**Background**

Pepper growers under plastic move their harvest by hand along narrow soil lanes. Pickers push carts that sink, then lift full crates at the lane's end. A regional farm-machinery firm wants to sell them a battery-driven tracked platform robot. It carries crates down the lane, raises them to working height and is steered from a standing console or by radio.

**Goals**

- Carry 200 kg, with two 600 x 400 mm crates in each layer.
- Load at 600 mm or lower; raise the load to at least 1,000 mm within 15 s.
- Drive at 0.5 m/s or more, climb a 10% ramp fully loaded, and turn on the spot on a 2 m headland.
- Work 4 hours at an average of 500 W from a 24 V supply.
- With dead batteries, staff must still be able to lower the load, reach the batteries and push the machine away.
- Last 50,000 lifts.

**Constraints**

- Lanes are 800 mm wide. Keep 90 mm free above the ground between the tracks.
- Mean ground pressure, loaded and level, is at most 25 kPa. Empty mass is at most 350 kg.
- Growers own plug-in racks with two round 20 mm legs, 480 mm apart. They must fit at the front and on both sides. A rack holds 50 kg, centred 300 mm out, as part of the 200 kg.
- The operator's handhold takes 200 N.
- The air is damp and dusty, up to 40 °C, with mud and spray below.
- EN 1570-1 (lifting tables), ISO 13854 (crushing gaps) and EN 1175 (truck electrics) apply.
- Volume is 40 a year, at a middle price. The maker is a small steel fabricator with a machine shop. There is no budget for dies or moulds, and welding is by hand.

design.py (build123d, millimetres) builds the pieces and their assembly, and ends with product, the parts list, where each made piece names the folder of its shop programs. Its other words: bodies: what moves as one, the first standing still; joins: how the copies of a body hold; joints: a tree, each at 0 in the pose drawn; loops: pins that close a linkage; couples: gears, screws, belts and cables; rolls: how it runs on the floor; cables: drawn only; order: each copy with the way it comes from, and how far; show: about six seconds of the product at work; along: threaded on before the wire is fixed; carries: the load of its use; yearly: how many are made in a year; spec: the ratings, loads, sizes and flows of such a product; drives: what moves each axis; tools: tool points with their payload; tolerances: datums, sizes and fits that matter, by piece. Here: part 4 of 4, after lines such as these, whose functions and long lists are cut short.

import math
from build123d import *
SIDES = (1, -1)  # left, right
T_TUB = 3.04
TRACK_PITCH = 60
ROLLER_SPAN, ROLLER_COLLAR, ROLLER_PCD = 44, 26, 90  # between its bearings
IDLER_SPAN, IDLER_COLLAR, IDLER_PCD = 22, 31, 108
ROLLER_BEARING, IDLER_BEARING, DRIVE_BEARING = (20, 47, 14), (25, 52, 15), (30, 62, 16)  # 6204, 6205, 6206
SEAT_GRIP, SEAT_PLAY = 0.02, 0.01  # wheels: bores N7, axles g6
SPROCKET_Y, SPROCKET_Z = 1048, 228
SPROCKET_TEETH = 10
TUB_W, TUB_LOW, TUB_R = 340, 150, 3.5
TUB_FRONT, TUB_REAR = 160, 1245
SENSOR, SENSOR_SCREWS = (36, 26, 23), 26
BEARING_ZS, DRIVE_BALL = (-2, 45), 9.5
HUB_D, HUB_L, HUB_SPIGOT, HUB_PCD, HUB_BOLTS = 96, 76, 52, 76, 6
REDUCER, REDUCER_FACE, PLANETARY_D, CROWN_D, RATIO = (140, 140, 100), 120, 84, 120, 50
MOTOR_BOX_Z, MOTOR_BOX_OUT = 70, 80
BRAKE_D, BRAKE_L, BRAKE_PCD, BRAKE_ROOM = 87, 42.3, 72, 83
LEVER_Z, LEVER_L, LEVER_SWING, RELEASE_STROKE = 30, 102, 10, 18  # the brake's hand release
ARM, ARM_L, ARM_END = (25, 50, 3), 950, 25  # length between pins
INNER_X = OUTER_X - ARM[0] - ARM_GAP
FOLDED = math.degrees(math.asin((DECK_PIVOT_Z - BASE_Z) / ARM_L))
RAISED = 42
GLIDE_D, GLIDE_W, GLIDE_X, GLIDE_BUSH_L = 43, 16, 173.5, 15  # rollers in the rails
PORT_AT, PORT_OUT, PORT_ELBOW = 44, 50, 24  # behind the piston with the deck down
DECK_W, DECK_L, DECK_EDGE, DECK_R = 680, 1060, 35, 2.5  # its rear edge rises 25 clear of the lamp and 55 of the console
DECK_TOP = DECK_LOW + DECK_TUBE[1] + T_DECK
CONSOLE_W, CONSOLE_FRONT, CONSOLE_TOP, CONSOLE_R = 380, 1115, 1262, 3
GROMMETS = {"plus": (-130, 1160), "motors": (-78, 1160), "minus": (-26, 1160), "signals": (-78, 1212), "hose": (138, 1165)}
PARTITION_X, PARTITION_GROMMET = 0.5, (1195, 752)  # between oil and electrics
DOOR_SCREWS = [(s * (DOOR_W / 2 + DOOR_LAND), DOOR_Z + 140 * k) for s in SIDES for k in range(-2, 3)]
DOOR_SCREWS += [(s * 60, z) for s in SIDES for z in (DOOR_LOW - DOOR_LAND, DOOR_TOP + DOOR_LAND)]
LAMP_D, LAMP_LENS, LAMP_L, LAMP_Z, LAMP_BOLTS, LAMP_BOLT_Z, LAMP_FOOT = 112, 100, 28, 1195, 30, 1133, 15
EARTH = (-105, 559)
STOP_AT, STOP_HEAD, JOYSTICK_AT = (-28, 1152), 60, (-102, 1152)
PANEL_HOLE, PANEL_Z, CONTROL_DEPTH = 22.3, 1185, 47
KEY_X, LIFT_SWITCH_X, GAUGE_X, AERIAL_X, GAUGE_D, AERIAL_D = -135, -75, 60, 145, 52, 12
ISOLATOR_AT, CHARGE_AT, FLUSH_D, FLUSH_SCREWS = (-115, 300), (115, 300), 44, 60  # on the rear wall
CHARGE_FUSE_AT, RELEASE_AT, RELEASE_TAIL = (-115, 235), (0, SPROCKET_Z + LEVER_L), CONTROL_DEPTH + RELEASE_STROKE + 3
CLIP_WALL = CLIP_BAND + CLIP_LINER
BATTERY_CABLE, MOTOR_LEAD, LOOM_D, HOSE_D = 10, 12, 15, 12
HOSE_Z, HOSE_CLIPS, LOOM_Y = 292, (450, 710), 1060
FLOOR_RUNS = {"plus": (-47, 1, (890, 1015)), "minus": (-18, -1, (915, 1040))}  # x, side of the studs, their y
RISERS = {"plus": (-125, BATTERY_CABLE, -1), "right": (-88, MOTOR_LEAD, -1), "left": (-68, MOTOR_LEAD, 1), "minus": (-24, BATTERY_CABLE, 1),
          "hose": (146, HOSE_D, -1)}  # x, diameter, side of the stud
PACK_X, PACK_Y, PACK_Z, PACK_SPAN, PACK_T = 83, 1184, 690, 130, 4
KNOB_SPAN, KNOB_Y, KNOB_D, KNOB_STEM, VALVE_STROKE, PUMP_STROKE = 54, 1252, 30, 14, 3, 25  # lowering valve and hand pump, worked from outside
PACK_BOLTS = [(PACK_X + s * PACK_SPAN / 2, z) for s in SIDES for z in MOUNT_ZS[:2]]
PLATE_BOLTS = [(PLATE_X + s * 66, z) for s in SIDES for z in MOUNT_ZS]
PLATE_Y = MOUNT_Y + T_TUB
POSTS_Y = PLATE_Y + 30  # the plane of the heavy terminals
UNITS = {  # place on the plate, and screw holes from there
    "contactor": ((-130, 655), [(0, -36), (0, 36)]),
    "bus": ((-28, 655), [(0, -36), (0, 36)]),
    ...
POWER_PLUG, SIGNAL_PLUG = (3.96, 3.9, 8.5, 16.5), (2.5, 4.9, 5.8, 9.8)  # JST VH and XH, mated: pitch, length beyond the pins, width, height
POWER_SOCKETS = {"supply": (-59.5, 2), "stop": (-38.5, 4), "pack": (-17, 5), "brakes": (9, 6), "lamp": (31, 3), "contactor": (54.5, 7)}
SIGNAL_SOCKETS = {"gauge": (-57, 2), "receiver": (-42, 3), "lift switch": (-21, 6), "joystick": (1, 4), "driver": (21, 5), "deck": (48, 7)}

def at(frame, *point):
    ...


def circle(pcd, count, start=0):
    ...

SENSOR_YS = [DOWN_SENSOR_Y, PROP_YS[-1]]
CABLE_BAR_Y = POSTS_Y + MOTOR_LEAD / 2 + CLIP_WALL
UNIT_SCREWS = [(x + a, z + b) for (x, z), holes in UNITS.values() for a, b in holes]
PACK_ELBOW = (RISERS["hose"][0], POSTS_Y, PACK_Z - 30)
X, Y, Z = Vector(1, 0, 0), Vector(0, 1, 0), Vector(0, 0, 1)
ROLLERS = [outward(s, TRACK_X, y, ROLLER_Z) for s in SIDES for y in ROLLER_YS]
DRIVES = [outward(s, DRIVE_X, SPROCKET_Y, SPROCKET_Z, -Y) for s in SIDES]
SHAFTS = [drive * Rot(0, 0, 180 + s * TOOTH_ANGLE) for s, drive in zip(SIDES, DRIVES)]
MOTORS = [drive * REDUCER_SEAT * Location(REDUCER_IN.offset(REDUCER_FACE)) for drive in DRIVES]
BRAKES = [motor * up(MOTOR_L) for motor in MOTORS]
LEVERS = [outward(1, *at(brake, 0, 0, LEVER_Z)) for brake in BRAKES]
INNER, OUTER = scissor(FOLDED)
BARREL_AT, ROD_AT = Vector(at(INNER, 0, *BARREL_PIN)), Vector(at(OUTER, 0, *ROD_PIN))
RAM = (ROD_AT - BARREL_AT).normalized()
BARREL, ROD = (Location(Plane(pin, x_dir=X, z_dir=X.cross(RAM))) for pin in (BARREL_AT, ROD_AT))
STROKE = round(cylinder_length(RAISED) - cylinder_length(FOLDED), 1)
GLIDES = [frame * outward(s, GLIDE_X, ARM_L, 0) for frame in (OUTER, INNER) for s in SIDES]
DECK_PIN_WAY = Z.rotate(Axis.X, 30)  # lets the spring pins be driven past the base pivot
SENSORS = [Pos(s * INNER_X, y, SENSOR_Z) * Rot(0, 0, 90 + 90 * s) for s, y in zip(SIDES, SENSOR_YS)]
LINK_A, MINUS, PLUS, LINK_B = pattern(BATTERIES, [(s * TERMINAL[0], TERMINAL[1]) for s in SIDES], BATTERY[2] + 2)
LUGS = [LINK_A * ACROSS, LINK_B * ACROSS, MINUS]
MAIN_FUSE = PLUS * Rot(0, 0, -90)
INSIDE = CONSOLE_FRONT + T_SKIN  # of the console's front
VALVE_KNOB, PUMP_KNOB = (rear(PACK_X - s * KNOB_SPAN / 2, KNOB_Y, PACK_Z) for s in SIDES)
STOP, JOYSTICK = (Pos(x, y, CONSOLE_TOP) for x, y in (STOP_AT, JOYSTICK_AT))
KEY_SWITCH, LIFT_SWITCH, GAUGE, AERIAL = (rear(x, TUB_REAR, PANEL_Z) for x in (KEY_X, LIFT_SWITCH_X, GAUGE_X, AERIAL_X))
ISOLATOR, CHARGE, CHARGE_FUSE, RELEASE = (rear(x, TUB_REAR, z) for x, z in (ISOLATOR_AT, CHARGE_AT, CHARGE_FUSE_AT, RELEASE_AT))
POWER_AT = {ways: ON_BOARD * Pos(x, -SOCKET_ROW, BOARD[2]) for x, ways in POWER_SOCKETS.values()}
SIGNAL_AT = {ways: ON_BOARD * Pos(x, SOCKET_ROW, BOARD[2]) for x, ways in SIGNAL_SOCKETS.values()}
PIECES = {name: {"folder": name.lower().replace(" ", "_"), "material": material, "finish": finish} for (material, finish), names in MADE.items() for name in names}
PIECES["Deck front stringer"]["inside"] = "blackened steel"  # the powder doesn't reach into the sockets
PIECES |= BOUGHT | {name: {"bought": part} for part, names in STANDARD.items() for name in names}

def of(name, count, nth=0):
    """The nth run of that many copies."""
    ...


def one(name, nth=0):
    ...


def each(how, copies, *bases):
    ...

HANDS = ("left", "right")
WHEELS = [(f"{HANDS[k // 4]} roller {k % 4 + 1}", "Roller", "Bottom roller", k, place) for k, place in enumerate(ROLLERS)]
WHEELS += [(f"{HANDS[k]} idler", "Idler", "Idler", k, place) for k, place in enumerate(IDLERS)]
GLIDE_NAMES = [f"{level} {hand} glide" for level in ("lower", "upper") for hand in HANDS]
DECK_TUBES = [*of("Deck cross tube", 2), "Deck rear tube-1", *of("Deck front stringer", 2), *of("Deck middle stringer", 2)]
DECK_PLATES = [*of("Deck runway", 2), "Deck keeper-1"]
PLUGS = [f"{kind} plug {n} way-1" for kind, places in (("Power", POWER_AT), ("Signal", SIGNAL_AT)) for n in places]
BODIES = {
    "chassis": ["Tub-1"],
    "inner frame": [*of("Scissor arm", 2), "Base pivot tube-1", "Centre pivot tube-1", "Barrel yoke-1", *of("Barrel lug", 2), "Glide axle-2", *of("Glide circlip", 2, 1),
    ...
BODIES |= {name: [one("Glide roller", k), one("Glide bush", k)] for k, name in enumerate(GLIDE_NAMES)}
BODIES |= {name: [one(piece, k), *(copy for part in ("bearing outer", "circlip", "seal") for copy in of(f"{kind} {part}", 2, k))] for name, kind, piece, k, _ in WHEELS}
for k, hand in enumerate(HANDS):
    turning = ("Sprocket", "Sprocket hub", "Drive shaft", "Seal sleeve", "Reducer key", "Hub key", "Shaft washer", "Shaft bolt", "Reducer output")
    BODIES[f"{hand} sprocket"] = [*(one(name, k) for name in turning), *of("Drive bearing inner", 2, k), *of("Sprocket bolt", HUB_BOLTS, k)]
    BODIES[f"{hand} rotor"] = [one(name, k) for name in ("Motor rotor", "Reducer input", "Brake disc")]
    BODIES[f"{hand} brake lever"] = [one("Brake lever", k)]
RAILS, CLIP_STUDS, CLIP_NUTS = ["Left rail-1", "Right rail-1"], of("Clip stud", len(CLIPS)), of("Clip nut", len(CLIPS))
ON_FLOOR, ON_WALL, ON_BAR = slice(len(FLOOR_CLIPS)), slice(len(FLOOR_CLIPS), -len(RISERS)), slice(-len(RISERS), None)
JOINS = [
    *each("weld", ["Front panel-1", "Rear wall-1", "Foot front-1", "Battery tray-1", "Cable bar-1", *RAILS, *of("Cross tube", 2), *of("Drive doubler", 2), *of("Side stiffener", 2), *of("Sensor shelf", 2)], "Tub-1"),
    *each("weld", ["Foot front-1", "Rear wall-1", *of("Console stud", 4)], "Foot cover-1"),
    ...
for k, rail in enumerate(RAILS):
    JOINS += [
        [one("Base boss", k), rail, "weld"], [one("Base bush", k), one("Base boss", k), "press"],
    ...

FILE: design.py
for _, kind, piece, k, _ in WHEELS:
    JOINS += each("press", of(f"{kind} bearing outer", 2, k) + of(f"{kind} seal", 2, k), one(piece, k))
    JOINS += each("snap", of(f"{kind} circlip", 2, k), one(piece, k))


# ---------------------------------------------------------------- axes


def way(frame, *local):
    return list(Vector(at(frame, *local)) - frame.position)


def joint(name, kind, on, moves, point, axis=X, **more):
    return {"name": name, "type": kind, "on": on, "moves": moves, "at": list(point), "axis": list(axis), **more}


SWING = RAISED - FOLDED
JOINTS = [
    *[joint(f"{hand} track", "hinge", "chassis", f"{hand} sprocket", place.position) for hand, place in zip(HANDS, DRIVES)],
    joint("base pivot", "hinge", "chassis", "inner frame", INNER.position, range=[0, SWING]),
    joint("centre pin", "hinge", "inner frame", "outer frame", at(INNER, 0, ARM_L / 2, 0), range=[-2 * SWING, 0]),
    joint("deck pivot", "hinge", "outer frame", "deck", OUTER.position, range=[0, SWING]),
    joint("cylinder pivot", "hinge", "inner frame", "barrel", BARREL_AT, range=[-10, 5]),
    joint("lift", "slide", "barrel", "rod", ROD_AT, RAM, range=[0, STROKE]),  # from the rubber pads to the upper switch
    *[joint(f"{hand} rotor", "hinge", "chassis", f"{hand} rotor", place.position, Y) for hand, place in zip(HANDS, MOTORS)],
    *[joint(name, "hinge", "chassis", name, place.position) for name, *_, place in WHEELS],
    *[joint(name, "hinge", ("outer frame", "inner frame")[k // 2], name, GLIDES[k].position) for k, name in enumerate(GLIDE_NAMES)],
    joint("stop button", "slide", "chassis", "stop head", STOP.position, -Z, range=[0, 4], holds_by=["Stop button head-1", "Stop button body-1"]),
    joint("joystick", "ball", "chassis", "stick", at(JOYSTICK, 0, 0, 9), Z, range=[-20, 20], holds_by=["Joystick lever-1", "Joystick body-1"]),
    joint("key", "hinge", "chassis", "key", KEY_SWITCH.position, Y, range=[0, 60], holds_by=["Key-1", "Key switch body-1"]),
    joint("lift switch", "hinge", "chassis", "knob", LIFT_SWITCH.position, Y, range=[-45, 45], holds_by=["Lift switch knob-1", "Lift switch body-1"]),
    joint("brake release", "slide", "chassis", "release handle", RELEASE.position, Y, range=[0, RELEASE_STROKE], holds_by=["Release handle-1", "Release body-1"]),
    *[joint(f"{hand} brake lever", "hinge", "chassis", f"{hand} brake lever", place.position, -X, range=[0, LEVER_SWING]) for hand, place in zip(HANDS, LEVERS)],
    joint("hand lowering", "slide", "chassis", "lowering knob", VALVE_KNOB.position, Y, range=[0, VALVE_STROKE], holds_by=["Lowering knob-1", "Power pack-1"]),
    joint("hand pump", "slide", "chassis", "pump knob", PUMP_KNOB.position, Y, range=[0, PUMP_STROKE], holds_by=["Pump knob-1", "Power pack-1"]),
]
LOOPS = [
    {"between": ["outer frame", "rod"], "at": list(ROD_AT), "axis": list(X)},
    *[{"type": "slot", "between": ["chassis", name], "at": list(at(place, 0, 0, GLIDE_W / 2)), "axis": list(X), "along": list(Y)} for name, place in zip(GLIDE_NAMES[:2], GLIDES)],
    {"type": "slot", "between": ["deck", "inner frame"], "at": list(at(INNER, 0, ARM_L, 0)), "axis": list(X), "along": list(Y)},  # the runways bear on the rollers, the keeper under their axle
]
COUPLES = [{"follows": f"{hand} rotor", "drive": f"{hand} track", "ratio": SIDES[k] * RATIO, "between": [one("Reducer input", k), one("Reducer output", k)], "unit": True} for k, hand in enumerate(HANDS)]
COUPLES += [{"follows": f"{hand} brake lever", "drive": "brake release", "ratio": LEVER_SWING / RELEASE_STROKE, "cable": True} for hand in HANDS]
for name, _, piece, k, place in WHEELS:
    side = 0 if place.position.X > 0 else 1
    COUPLES.append({"follows": name, "drive": f"{HANDS[side]} track", "between": [one(piece, k), one("Sprocket", side)], "belt": one("Rubber track", side)})


# ---------------------------------------------------------------- order of assembly


def put(copies, side=None, travel=0, **more):
    step = {"put": [copies] if isinstance(copies, str) else copies, **more}
    return step | {"from": list(side), "travel": travel} if side else step


def led(copies, *moves):
    return put(copies, path=[list(move) for move in moves])


def group(name, *steps):
    return {"group": name, "steps": list(steps)}


def both_ends(names, nth, out, travel):
    """Like pieces from the two ends of an axis, the first from out."""
    return [put([one(name, 2 * nth + k) for name in names], s * out, travel) for k, s in enumerate(SIDES)]


def wheel_steps(name, kind, piece, k, place):
    """Each bearing is pressed by its outer ring; the axle slides in between the two."""
    out = Vector(way(place, 0, 0, 1))
    first, second = both_ends([f"{kind} bearing inner", f"{kind} bearing outer"], k, out, 70)
    return group(name, put(one(piece, k)), first, put(one(f"{kind} axle", k), -out, 140), second, *both_ends([f"{kind} circlip"], k, out, 60), *both_ends([f"{kind} seal"], k, out, 50))


def undercarriage_steps(k):
    hand, out = HANDS[k], SIDES[k] * X
    carriage = [wheel_steps(*WHEELS[len(ROLLERS) + k]), put(f"@{hand} idler"), *both_ends(["Idler washer"], k, out, 10)]
    for n, s in zip((2 * k, 2 * k + 1), SIDES):
        carriage += [group(f"tensioner {n + 1}", put(one("Eye rod", n)), put(one("Tension nut", n), Y, 75)), put(f"@tensioner {n + 1}", s * out, 20)]
    bench = [put(one("Track beam", k)), put(of("Idler fork", 2, k), Z, 20), put(one("Tension lug", k), Z, 30),
             group(f"{hand} carriage", *carriage, *both_ends(["Idler bolt"], k, out, 45)), put(f"@{hand} carriage", -Y, 260), put(of("Lock nut", 2, k), Y, 55)]
    steps = [group(f"{hand} beam", *bench), led(f"@{hand} beam", -60 * Z, 120 * out), put(of("Beam bolt", 4, k), -out, 35), put(of("Beam nut", 4, k), out, 25)]
    for wheel in WHEELS[4 * k : 4 * k + 4]:
        steps += [wheel_steps(*wheel), put(f"@{wheel[0]}", -Z, 100)]
    return steps + [put(of("Inner roller bolt", 4, k), -out, 35), put(one("Side plate", k), out, 20), put(of("Outer roller bolt", 4, k), out, 35)]


def drive_steps(k):
    hand, out = HANDS[k], SIDES[k] * X
    bearings = [[one(f"Drive bearing {ring}", 2 * k + n) for ring in ("inner", "outer")] for n in range(2)]
    key_side = way(SHAFTS[k], 1, 0, 0)
    return [
        led(one("Bearing housing", k), -88 * out, 240 * Z),
        group(f"{hand} gearmotor", put([one(f"Reducer {part}", k) for part in ("case", "output", "input")]),
              put([one("Motor stator", k), one("Motor rotor", k)], -Y, 40), put(of("Motor screw", 4, k), -Y, 25),
              put([one(f"Brake {part}", k) for part in ("body", "armature", "disc", "lever")], -Y, 35), put(of("Brake screw", 3, k), -Y, 55)),
        led(f"@{hand} gearmotor", -6 * out, 20 * Z - 10 * Y, -(5, 90)[k] * out, 260 * Z), put(of("Housing bolt", 4, k), out, 80),
        group(f"{hand} shaft", put(one("Drive shaft", k)), put(bearings[0], -out, 135), put(bearings[1], out, 110), put(one("Seal sleeve", k), out, 95),
              put(one("Reducer key", k), key_side, 10)),
        put(f"@{hand} shaft", out, 195), put(one("Drive circlip", k), out, 95), put(one("Drive seal", k), out, 90),
        put(one("Hub key", k), key_side, 10), put(one("Sprocket hub", k), out, 80),
        put(one("Sprocket", k), out, 70), put(of("Sprocket bolt", HUB_BOLTS, k), out, 30), put(one("Shaft washer", k), out, 10), put(one("Shaft bolt", k), out, 35),
    ]


def sides(name, travel, first=0, count=1, inward=False):
    """The left copies from the left, then the right ones from the right."""
    return [put(of(name, count, first + k), (-s if inward else s) * X, travel) for k, s in enumerate(SIDES)]


def clevis_steps(k, frame):
    """The rod's pin is lowered between lug and gusset, then pushed home."""
    pin = led("Clevis pin-2", 101 * X, 60 * OUTER_UP) if k else put("Clevis pin-1", X, 105)
    return [pin, put(one("Clevis washer", k), -X, 20), put(one("Split pin", k), way(frame, 0, 0, 1), 35)]


def clip(size, k):
    return [one(f"{size} clip {part}", k) for part in ("band", "liner")]


def through_door(copies, *off):
    """What sits inside the console above its door."""
    return led(copies, *off, -180 * Z, 140 * Y)


INNER_UP, OUTER_UP = Vector(way(INNER, 0, 0, 1)), Vector(way(OUTER, 0, 0, 1))
CHASSIS_STEPS = [
    put("Tub-1"), put(CLIP_STUDS[ON_FLOOR], -Z, 20), put(CLIP_STUDS[ON_WALL], X, 20), put("Battery tray-1", Z, 250),
    *sides("Vent screen", 20, inward=True), *sides("Sensor shelf", 20, inward=True),
    group("cable bar", put("Cable bar-1"), put(CLIP_STUDS[ON_BAR], Y, 20)), put("@cable bar", Z, 50), *sides("Drive doubler", 40),
    put("Front panel-1", -Y, 20), put(of("Upright", 2), -Y, 20), put("Rear wall-1", Y, 20),
    put("Foot front-1", Z, 50), put("Foot cover-1", Z, 150), put(of("Cross tube", 2), -Z, 20), *sides("Beam pad", 20, count=2),
    *sides("Side stiffener", 40), put(RAILS, Z, 20), put("Front tube-1", -Y, 20), *sides("Base boss", 30, inward=True), put(of("Stop post", 2) + of("Console stud", 4), Z, 20),
    *sides("Base bush", 25, inward=True), put(["Tube plug-1", "Tube plug-3"], Z, 25), put(["Tube plug-2", "Tube plug-4"], -Z, 25),
    put(of("Grommet", len(GROMMETS)), Z, 30), put(of("Lashing eye", 2), -Y, 25), led(of("Lashing nut", 2), 20 * Y, -10 * Z),
    put(["Charge fuse-1", "Release body-1", "Release handle-1"], Y, 75), put(of("Panel nut", 2, 2), -Y, 200),
]
ELECTRIC_STEPS = [
    put(of("Deck switch", 2), Z, 20), put(of("Switch screw", 4), Z, 30), put(["Isolator-1", "Charge socket-1"], Y, 45), put(of("Wall screw", 4), Y, 15),
    put(clip("Large", 0), Z, 20), *[put(clip("Small", k), Z, 20) for k in range(4)], *[put(clip("Middle", k), -X, 20) for k in (0, 1)],
    *[put(clip(size, k), -Y, 100) for size, k in (("Middle", 2), ("Middle", 3), ("Middle", 4), ("Small", 4), ("Small", 5))],
    put(CLIP_NUTS[ON_FLOOR], Z, 20), put(CLIP_NUTS[ON_WALL], -X, 20), put(CLIP_NUTS[ON_BAR], -Y, 100),
    put(of("Battery", 2), Z, 300), put("Battery clamp-1", Z, 80), put(of("Clamp rod", 2), Z, 260), put(of("Floor nut", 2), -Z, 20), put(of("Clamp nut", 2), Z, 20),
    put([*of("Cable lug", 3), "Main fuse-1"], Z, 80), put(of("Terminal bolt", 4), Z, 25),
]
SCISSOR_STEPS = [
    group("scissor", put("Barrel yoke-1"), *sides("Arm doubler", 20), put(of("Barrel lug", 2), -INNER_UP, 60), *sides("Scissor arm", 20),
          put("Base pivot tube-1", X, 290), put("Centre pivot tube-1", X, 250),
          group("outer frame", put("Rod yoke-1"), put(of("Rod lug", 2), -OUTER_UP, 60), put(of("Scissor arm", 2, 1), -OUTER_UP, 20), *sides("Yoke gusset", 20),
                put(["Arm boss-1", "Arm boss-3"], X, 40), put(["Arm boss-2", "Arm boss-4"], -X, 40),
                put([one("Arm bush", n) for n in (0, 3, 4, 7)], X, 25), put([one("Arm bush", n) for n in (1, 2, 5, 6)], -X, 25)),
          put("@outer frame", Z, 120), *sides("Long pivot pin", 100), put(of("Spring pin", 2, 1), -INNER_UP, 35),
          put(of("Glide axle", 2), X, 370), put(of("Axle pin", 2), INNER_UP, 55), put(of("Axle pin", 2, 1), -OUTER_UP, 55),
          *[group(name, put(one("Glide roller", k)), put(one("Glide bush", k), X, 20)) for k, name in enumerate(GLIDE_NAMES)],
          *[put(f"@{name}", SIDES[k % 2] * X, 25) for k, name in enumerate(GLIDE_NAMES)], *sides("Glide circlip", 10), *sides("Glide circlip", 10, 2),
          put(["Cylinder barrel-1", "Cylinder rod-1"], -Z, 150), *clevis_steps(0, INNER), *clevis_steps(1, OUTER)),
    led("@scissor", 18 * Y, 14 * Y + 16 * Z, 260 * Z), *sides("Short pivot pin", 70), put(of("Spring pin", 2), -INNER_UP, 35), put(of("Service pin", 2), -Y, 45),
]
DECK_STEPS = [
    group("deck", put("Deck skin-1"), put(DECK_TUBES[:3], -Z, 45), put(DECK_TUBES[3:], -Z, 45), put(DECK_PLATES, -Z, 45),
          put(of("Deck hanger", 2), -Z, 45), put("Deck pivot tube-1", X, 260), put([*of("Deck post", 2), "Load stop-1"], Z, 45),
          put(of("Post bolt", 2), X, 30), put(of("Post nut", 2), -X, 15)),
    led("@deck", -100 * Y, 120 * Z), *sides("Long pivot pin", 100, 2), led(of("Spring pin", 2, 2), -80 * DECK_PIN_WAY, -300 * Z), *sides("Stop pad", 150),
]
CONSOLE_STEPS = [
    group("console", put("Console shell-1"), put(of("Mounting rail", 3), Y, 140), put("Console partition-1", Y, 140), put("Console floor-1", -Z, 20), put("Console lid-1", Z, 20),
          put("Console back-1", Y, 20), put("Grab rail-1", Z, 20), put(of("Door nut", len(DOOR_SCREWS)), Y, 20), led("Sheet grommet-1", -20 * X, 90 * Y),
          put(["Lamp body-1", "Lamp lens-1"], -Y, 20), put(of("Lamp bolt", 2) + ["Earth screw-1"], -Y, 30), put("Earth nut-1", Y, 140), through_door(of("Lamp nut", 2), 40 * Y),
          put(["Stop button body-1", "Stop button head-1", "Joystick body-1", "Joystick lever-1"], Z, 55), through_door(of("Panel nut", 2), -50 * Z, 20 * Y),
          put(["Key switch body-1", "Key-1", "Lift switch body-1", "Lift switch knob-1", "Battery gauge-1", "Aerial-1"], Y, 55),
          through_door([*of("Panel nut", 2, 1), "Gauge nut-1", "Aerial nut-1"], -50 * Y)),
    put("@console", Z, 30), *[led(of("Console nut", 2, k), 60 * Z, -40 * s * X, 130 * Y) for k, s in enumerate(SIDES)],
    put(["Power pack-1", "Lowering knob-1", "Pump knob-1"], Y, 140), put(of("Pack bolt", len(PACK_BOLTS)), Y, 20),
    group("electrics", put("Electrical plate-1"), put(of("Unit nut", len(UNIT_SCREWS)) + of("Standoff", 4), -Y, 15),
          put(["Contactor-1", "Negative bus-1", "Motor driver-1", "Control fuse-1", "Return diode-1", "Voltage converter-1", "Radio receiver-1", "Tilt switch-1"], Y, 15), put(of("Unit screw", len(UNIT_SCREWS)), Y, 15),
          group("board", put("Control board-1"), put(PLUGS, Y, 10)),
          put("@board", Y, 60), put(of("Board screw", 4), Y, 10)),
    put("@electrics", Y, 130), put(of("Plate bolt", len(PLATE_BOLTS)), Y, 20), put("Door gasket-1", Y, 40),
    group("door", put("Console door-1"), put(["Sheet grommet-2", "Sheet grommet-3"], Y, 15)), put("@door", Y, 50), put(of("Door screw", len(DOOR_SCREWS)), Y, 25),
]
ORDER = [
    *CHASSIS_STEPS, *drive_steps(1), *drive_steps(0), *undercarriage_steps(0), *undercarriage_steps(1),
    put(of("Rubber track", 2), in_place="wound"),  # lifted on, rear end first, with the idler slid right back, and then tensioned
    *ELECTRIC_STEPS, *SCISSOR_STEPS, *DECK_STEPS, *CONSOLE_STEPS,
]


# ---------------------------------------------------------------- cables and hose
#
# Rails
#   24 V main: two 12 V batteries in series, 150 A fuse, isolator with 100 A breaker, contactor; 25 mm2, 170 A for seconds. An overload
#     trips the breaker, which is reset from outside. The board charges the driver through 47 ohms before it closes the contactor, and reads
#     that voltage, so it sees a welded contact. A diode across the contactor returns braking current to the batteries when it opens.
#   24 V control: 10 A fuse at the contactor's inlet, key switch, control board; 1.5 mm2, 5 A at most.
#   24 V safe: the control rail through the closed contacts of the stop button, the brake release handle and the charge socket, in series. It
#     feeds the coils of the contactor, both brakes, the pump's starter and the lowering valve, so each of the three cuts the drives and holds the deck.
#   12 V, 3 A: converter, for the lamp.   5 V, 0.5 A: on the board, for its chip, the joystick and the receiver.
#   Both poles are insulated from the frame, as EN 1175 asks, so one chafed wire feeds no coil and draws no current. The earth screw leads
#     to the board's frame monitor, 0.2 mA, which stops the machine at such a fault.
# Loads and inputs
#   Track motors: driver channels 1 and 2, 3 x 6 mm2 each, 42 A rated, 80 A peak; Hall sensors and thermistors: the driver's two plugs.
#   Brakes, 0.85 A each; contactor coil, 0.5 A; starter coil, 0.7 A; lowering valve, 0.8 A; lamp converter, 0.9 A: one switch each on the board.
#   Pump motor: 16 mm2 from the contactor through its starter, 50 A.
#   Deck down and deck up switches, joystick, lift and tilt switches, receiver, gauge and the driver's serial and enable lines: the board's
#     six signal plugs. Lift and tilt switch share one, with three wires each.
#   The deck moves only while the console's lift switch is held, never by radio: its contacts carry the current of the starter's and the
#     valve's coils, and the starter's also passes the tilt switch. The valve stays open for half a second after the lower switch, which
#     lands the deck on its pads.
#   The deck down switch holds a relay on the board that feeds both brakes and the driver's enable line, so the tracks turn only with the deck down.
#   Charge socket: 4 mm2 to the negative bus, and through a 30 A fuse beside the isolator to its battery side.
# Oil
#   Tank, pump, check valve, 1/4 inch thermoplastic hose, burst valve, cylinder; back through the lowering valve. 0.27 L a stroke.
#   200 kg on the deck takes 58 bar, and the relief opens at 65; the empty deck sinks on 8 bar.
# Without power
#   The red knob in the console's door lowers the deck; the black one pumps the empty deck up, in 70 strokes of 150 N, to reach batteries and fuse.
#   The handle on the rear wall pulls both brakes off for pushing or towing.

BEND = 3.4  # radius, in diameters
RED = "red rubber"


def lead(d, *corners, finish="black rubber"):
    """A cable on the chassis, straight from corner to corner and bent round each."""
    points = [Vector(corner) for corner in corners]
    ways = [(b - a).normalized() for a, b in zip(points, points[1:])]
    through = [(points[0], ways[0])]
    for point, a, b in zip(points[1:], ways, ways[1:]):
        cut = BEND * d * math.tan(math.radians(a.get_angle(b)) / 2)
        through += [(point - a * cut, a), (point + b * cut, b)]
    return {"d": d, "finish": finish, "through": [["chassis", list(point), list(heading)] for point, heading in through + [(points[-1], ways[-1])]]}


def plugged(name, y, aside=0):
    """Out of its plug on the board, and straight on to y."""
    sockets, places, size = (POWER_SOCKETS, POWER_AT, POWER_PLUG) if name in POWER_SOCKETS else (SIGNAL_SOCKETS, SIGNAL_AT, SIGNAL_PLUG)
    x, top, z = at(places[sockets[name][1]], -aside, 0, size[3])
    return (x, top, z), (x, y, z)


def loom(k, start, *end):
    """The k-th of the six thin leads that go down their grommet and along the tub's floor through the clip."""
    (a, b), (x, y), z = circle(9.6, 6)[k], GROMMETS["signals"], TUB_LOW + T_TUB + CLIP_WALL + LOOM_D / 2
    x, y = x + 1.7 * a, y - 1.7 * b
    return lead(4.5, *start, (x, y, 780), (x, y, z + b), (a, LOOM_Y + 60, z + b), (a, end[0], z + b), *end[1:], finish="grey rubber")


def riser(name, top, low):
    """The corners at which a heavy cable leaves its terminal, and ends its drop through grommet and clip."""
    x, d, _ = RISERS[name]
    return [(x, CABLE_BAR_Y - CLIP_WALL - d / 2, z) for z in (top, low)]


def release_wire(k):
    """Straight from the handle's tail to a brake's lever."""
    tail, lever = Vector(at(RELEASE, 0, 0, -RELEASE_TAIL)), Vector(at(LEVERS[k], LEVER_L, -4, 0))
    heading = list((lever - tail).normalized())
    return {"d": 2, "finish": "stainless steel", "through": [["release handle", list(tail), heading], [f"{HANDS[k]} brake lever", list(lever), heading]]}


def hose():
    """A half loop from the cylinder's elbow takes up its swing; then along the wall beside the batteries and up to the pack."""
    elbow, wall = Vector(at(BARREL, -PORT_ELBOW, PORT_AT, -PORT_OUT)), TUB_W / 2 - T_TUB - CLIP_WALL - HOSE_D / 2
    turn = Vector(-70, 374, HOSE_Z)
    line = lead(HOSE_D, turn, (wall, turn.Y, HOSE_Z), (wall, 760, HOSE_Z), (PACK_ELBOW[0], 900, 316), *riser("hose", 316, PACK_ELBOW[2]))
    out = Vector(turn.X, elbow.Y, elbow.Z)
    apex = (out + turn) / 2 - X * (turn - out).length / 2
    line["through"][:0] = [["barrel", list(elbow), list(-X)], ["barrel", list(out), list(-X)], ["barrel", list(apex), list((turn - out).normalized())]]
    return line


DRIVER_LOW, DRIVER_TOP = UNITS["driver"][0][1] - 63, UNITS["driver"][0][1] + 61
STUDS_LOW, STUDS_TOP = UNITS["contactor"][0][1] - 27, UNITS["contactor"][0][1] + 27
BOX_X, BOX_Y, _ = at(MOTORS[0], 0, 15 - MOTOR_BOX_OUT, MOTOR_BOX_Z)
BRAKE_Y, BRAKE_DROP = at(BRAKES[0], 0, 0, 21)[1], 18
BRAKE_X, WALL_Y, BLOCK_Y, BLOCK_Z = MOTORS[0].position.X - math.sqrt((BRAKE_D / 2) ** 2 - BRAKE_DROP**2), TUB_REAR - 36, TUB_REAR - CONTROL_DEPTH, CONSOLE_TOP - CONTROL_DEPTH
(PLUS_X, *_), (MINUS_X, *_) = FLOOR_RUNS.values()
FLOOR_Z, DROP_Y, STARTER_X = TUB_LOW + T_TUB + CLIP_WALL + BATTERY_CABLE / 2, 760, PACK_X - 52
CABLES = [
    lead(BATTERY_CABLE, at(LUGS[0], 30, 0, 6), at(LUGS[1], 30, 0, 6)),
    lead(BATTERY_CABLE, at(MAIN_FUSE, 50, 0, 9), at(MAIN_FUSE, 69, 0, 9), (PLUS_X, 706, 381), (PLUS_X, DROP_Y, 381), (PLUS_X, DROP_Y, FLOOR_Z), (PLUS_X, 1140, FLOOR_Z),
         (-118, 1140, FLOOR_Z), (-112, 1140, 288), (-112, WALL_Y, 288), finish=RED),
    lead(BATTERY_CABLE, *riser("plus", STUDS_LOW, 308), (RISERS["plus"][0], WALL_Y, 308), finish=RED),
    lead(BATTERY_CABLE, *riser("minus", STUDS_LOW, 195), (MINUS_X, 1075, FLOOR_Z), (MINUS_X, DROP_Y, FLOOR_Z), (MINUS_X, DROP_Y, 386), (MINUS_X, MINUS.position.Y, 386), at(MINUS, 30, 0, 6)),
    lead(BATTERY_CABLE, (-128, POSTS_Y, STUDS_TOP), (-128, POSTS_Y, DRIVER_LOW), finish=RED),
    lead(BATTERY_CABLE, (-28, POSTS_Y, STUDS_TOP), (-28, POSTS_Y, DRIVER_LOW)),
    lead(MOTOR_LEAD, *riser("left", DRIVER_LOW, 215), (0, 1090, 215), (BOX_X, 960, 215), (BOX_X, BOX_Y, 215)),
    lead(MOTOR_LEAD, *riser("right", DRIVER_LOW, 240), (-26, 1122, 240), (-26, 1040, 240), (-BOX_X, 960, 240), (-BOX_X, BOX_Y, 240)),
    lead(8, (-120, PLATE_Y + 58, 668), (-120, 1232, 668), (-52, 1232, 695), (-32, 1201, PARTITION_GROMMET[1]), (STARTER_X, 1201, PARTITION_GROMMET[1]), (STARTER_X, 1201, 790), finish=RED),
    lead(8, (-26, PLATE_Y + 46, 645), (-26, 1212, 645), (-30, 1190, PARTITION_GROMMET[1]), (PACK_X - 42, 1190, PARTITION_GROMMET[1])),
    lead(5, (-124, WALL_Y, 288), (-124, 1178, 288), (-120, 1178, CHARGE_FUSE_AT[1]), (-120, BLOCK_Y, CHARGE_FUSE_AT[1]), finish=RED),
    lead(5, (-110, BLOCK_Y, CHARGE_FUSE_AT[1]), (-110, 1178, CHARGE_FUSE_AT[1]), (105, 1186, 286), (105, WALL_Y, 286), finish=RED),
    lead(4.5, *plugged("stop", 1218.5), (-66.5, 1218.5, 780), (-66.5, 1218.5, RELEASE_AT[1]), (-10, 1218.5, RELEASE_AT[1]), finish="yellow rubber"),
    lead(4.5, (10, 1220, RELEASE_AT[1]), (50, 1220, RELEASE_AT[1]), (70, 1220, CHARGE_AT[1]), (CHARGE_AT[0] - FLUSH_D / 2, 1220, CHARGE_AT[1]), finish="yellow rubber"),
    *[lead(5, (-108, 1141, z), (-92, 1141, z), finish=RED) for z in (634, 650)],
    lead(5, (120, WALL_Y, 312), (120, 1182, 312), (-19, 1182, 312), (-19, 1182, 400), (-19, 1170, 440), (-19, 1170, STUDS_LOW)),
    loom(0, [(-48, POSTS_Y, DRIVER_TOP), (-48, POSTS_Y, 882), (-55, 1200, 882)], 1000, (BOX_X, 930, 242), (BOX_X, BOX_Y, 242)),
    loom(3, [(-108, POSTS_Y, DRIVER_TOP), (-108, POSTS_Y, 882), (-108, 1196, 882)], 1000, (-BOX_X, 930, 212), (-BOX_X, BOX_Y, 212)),
    *[loom(k, plugged("brakes", y, 8 * s), 850, (s * 28, BRAKE_Y, SPROCKET_Z - BRAKE_DROP), (s * BRAKE_X, BRAKE_Y, SPROCKET_Z - BRAKE_DROP)) for k, y, s in ((5, 1220, 1), (4, 1215, -1))],
    loom(1, plugged("deck", 1200, 5), SENSOR_YS[1], (0, SENSOR_YS[1], 330), (-55, SENSOR_YS[1], 330), (-55, SENSOR_YS[1], 382), at(SENSORS[1], SENSOR[0] / 2, 0, 11)),
    loom(2, plugged("deck", 1232, -5), 750, (0, 750, 280), (160, 750, 280), (160, 365, 280), (160, 365, 382), (INNER_X, 365, 382), at(SENSORS[0], 0, -SENSOR[1] / 2, 11)),  # tied along the hose
    lead(3, (-108, 1139, 660), (-88, 1139, 660), (-88, 1139, 698), finish=RED),
    lead(3, (-68, 1139, 698), (-68, 1139, 675), (-50, 1160, 675), (-46, 1186, 690), (-46, 1186, 1080), (-130, 1178, 1150), (-130, 1178, PANEL_Z), (-130, BLOCK_Y, PANEL_Z), finish=RED),
    lead(3, *plugged("supply", 1200, 2), (-18, 1200, 1040), (-140, 1170, 1110), (-140, 1178, PANEL_Z), (-140, BLOCK_Y, PANEL_Z), finish=RED),
    lead(3, *plugged("supply", 1178, -2), (-36, 1182, 720), (-36, 1170, 700), (-36, 1170, STUDS_TOP)),
    lead(4, *plugged("stop", 1192, 5), (-32, 1192, 1100), (-23, 1155, 1170), (-23, 1155, BLOCK_Z), finish="yellow rubber"),
    lead(4, *plugged("pack", 1236, 6), (PACK_X - 62, 1236, 900), (PACK_X - 62, 1236, PACK_Z), (PACK_X - 62, PACK_Y + 37, PACK_Z)),
    lead(4, *plugged("pack", 1206, -6), (STARTER_X, 1206, 950), (STARTER_X, 1206, 845)),
    lead(4, *plugged("lamp", 1175), (-128, 1175, 1040), (-128, PLATE_Y + 24, 1040)),
    lead(4, (-115, 1142, 1073), (-115, 1142, 1110), (0, 1150, 1150), (0, 1150, LAMP_Z), (0, CONSOLE_FRONT + 8, LAMP_Z)),
    lead(4, *plugged("contactor", 1206, 10), (-143, 1206, 645), (-143, PLATE_Y + 58, 645)),
    lead(3, *plugged("contactor", 1181), (-134, 1181, STUDS_TOP), finish=RED),
    lead(4, *plugged("driver", 1180), (-80, 1180, 925), (-78, POSTS_Y, 888), (-78, POSTS_Y, DRIVER_TOP), finish="grey rubber"),
    lead(4, *plugged("receiver", 1166), (-42, 1166, 1036), (-42, PLATE_Y + 16, 1036), finish="grey rubber"),
    lead(4, *plugged("gauge", 1180), (GAUGE_X, 1180, PANEL_Z), (GAUGE_X, TUB_REAR - 32, PANEL_Z), finish="grey rubber"),
    lead(4, *plugged("lift switch", 1174), (-70, 1174, PANEL_Z), (-70, BLOCK_Y, PANEL_Z), finish="yellow rubber"),
    lead(3, *plugged("lift switch", 1164, -6), (-65, 1164, 1018), (-65, PLATE_Y + 20, 1018), finish="yellow rubber"),  # to the tilt switch
    lead(4, *plugged("joystick", 1166), (JOYSTICK_AT[0], 1158, 1150), (JOYSTICK_AT[0], 1158, BLOCK_Z), finish="grey rubber"),
    lead(3, (-38, 1138, 1073), (-38, 1138, 1105), (AERIAL_X, 1190, 1140), (AERIAL_X, 1190, PANEL_Z), (AERIAL_X, TUB_REAR - 12, PANEL_Z)),
    lead(3, *plugged("contactor", 1196, -11), (-151, 1196, EARTH[1]), (-151, 1140, EARTH[1]), (EARTH[0] - 5, INSIDE + 4, EARTH[1]), finish="grey rubber"),
    hose(), release_wire(0), release_wire(1),
]


def bearing_seats(d, size, *zs):
    return {"features": [{"at": [d / 2, 0, z], "size": size, "ra": 1.6} for z in zs]}


product = {
    "name": "Tracked greenhouse platform robot",
    "yearly": 40,
    "pieces": PIECES,
    "bodies": BODIES,
    "joins": JOINS,
    "joints": JOINTS,
    "loops": LOOPS,
    "couples": COUPLES,
    "rolls": {"along": list(-Y), "wheels": []},
    "drives": [
        *[{"joint": f"{hand} track", "by": [one("Motor stator", k), one("Motor rotor", k)], "rated": 108, "peak": 200, "speed": 360, "brake": True} for k, hand in enumerate(HANDS)],
        {"joint": "lift", "by": ["Cylinder barrel-1", "Cylinder rod-1"], "rated": 12100, "peak": 12700, "speed": 15,  # 62 and 65 bar
         "brake": True},  # no friction brake: the check and lowering valves hold the load
    ],
    "tools": [{"on": "Deck skin-1", "at": [0, DECK_L / 2, DECK_TOP], "payload_kg": 200}],
    "cables": CABLES,
    "order": ORDER,
    "show": [
        {"light": True, "seconds": 0.3},
        {"move": {"roll": SPROCKET_TEETH * TRACK_PITCH, "left track": 360, "right track": 360}, "seconds": 2},
        {"move": {"lift": STROKE}, "seconds": 2},
        {"move": {"lift": 0}, "seconds": 1.5},
    ],
    "tolerances": {
        "Bottom roller": bearing_seats(ROLLER_BEARING[1] - SEAT_GRIP, "JS7", *(s * (ROLLER_SPAN + ROLLER_BEARING[2]) / 2 for s in SIDES)),
        "Idler": bearing_seats(IDLER_BEARING[1] - SEAT_GRIP, "JS7", *(s * (IDLER_SPAN + IDLER_BEARING[2]) / 2 for s in SIDES)),
        "Bearing housing": bearing_seats(DRIVE_BEARING[1], "H7", BEARING_ZS[1]),
    },
    "carries": [{"on": ["Deck skin-1"], "newtons": 2000}],
    "spec": {
        "grams": 285000,
        "size": [1280, 740, 1310], "volts": 24, "watts": 500, "run_hours": 4,
    },
}
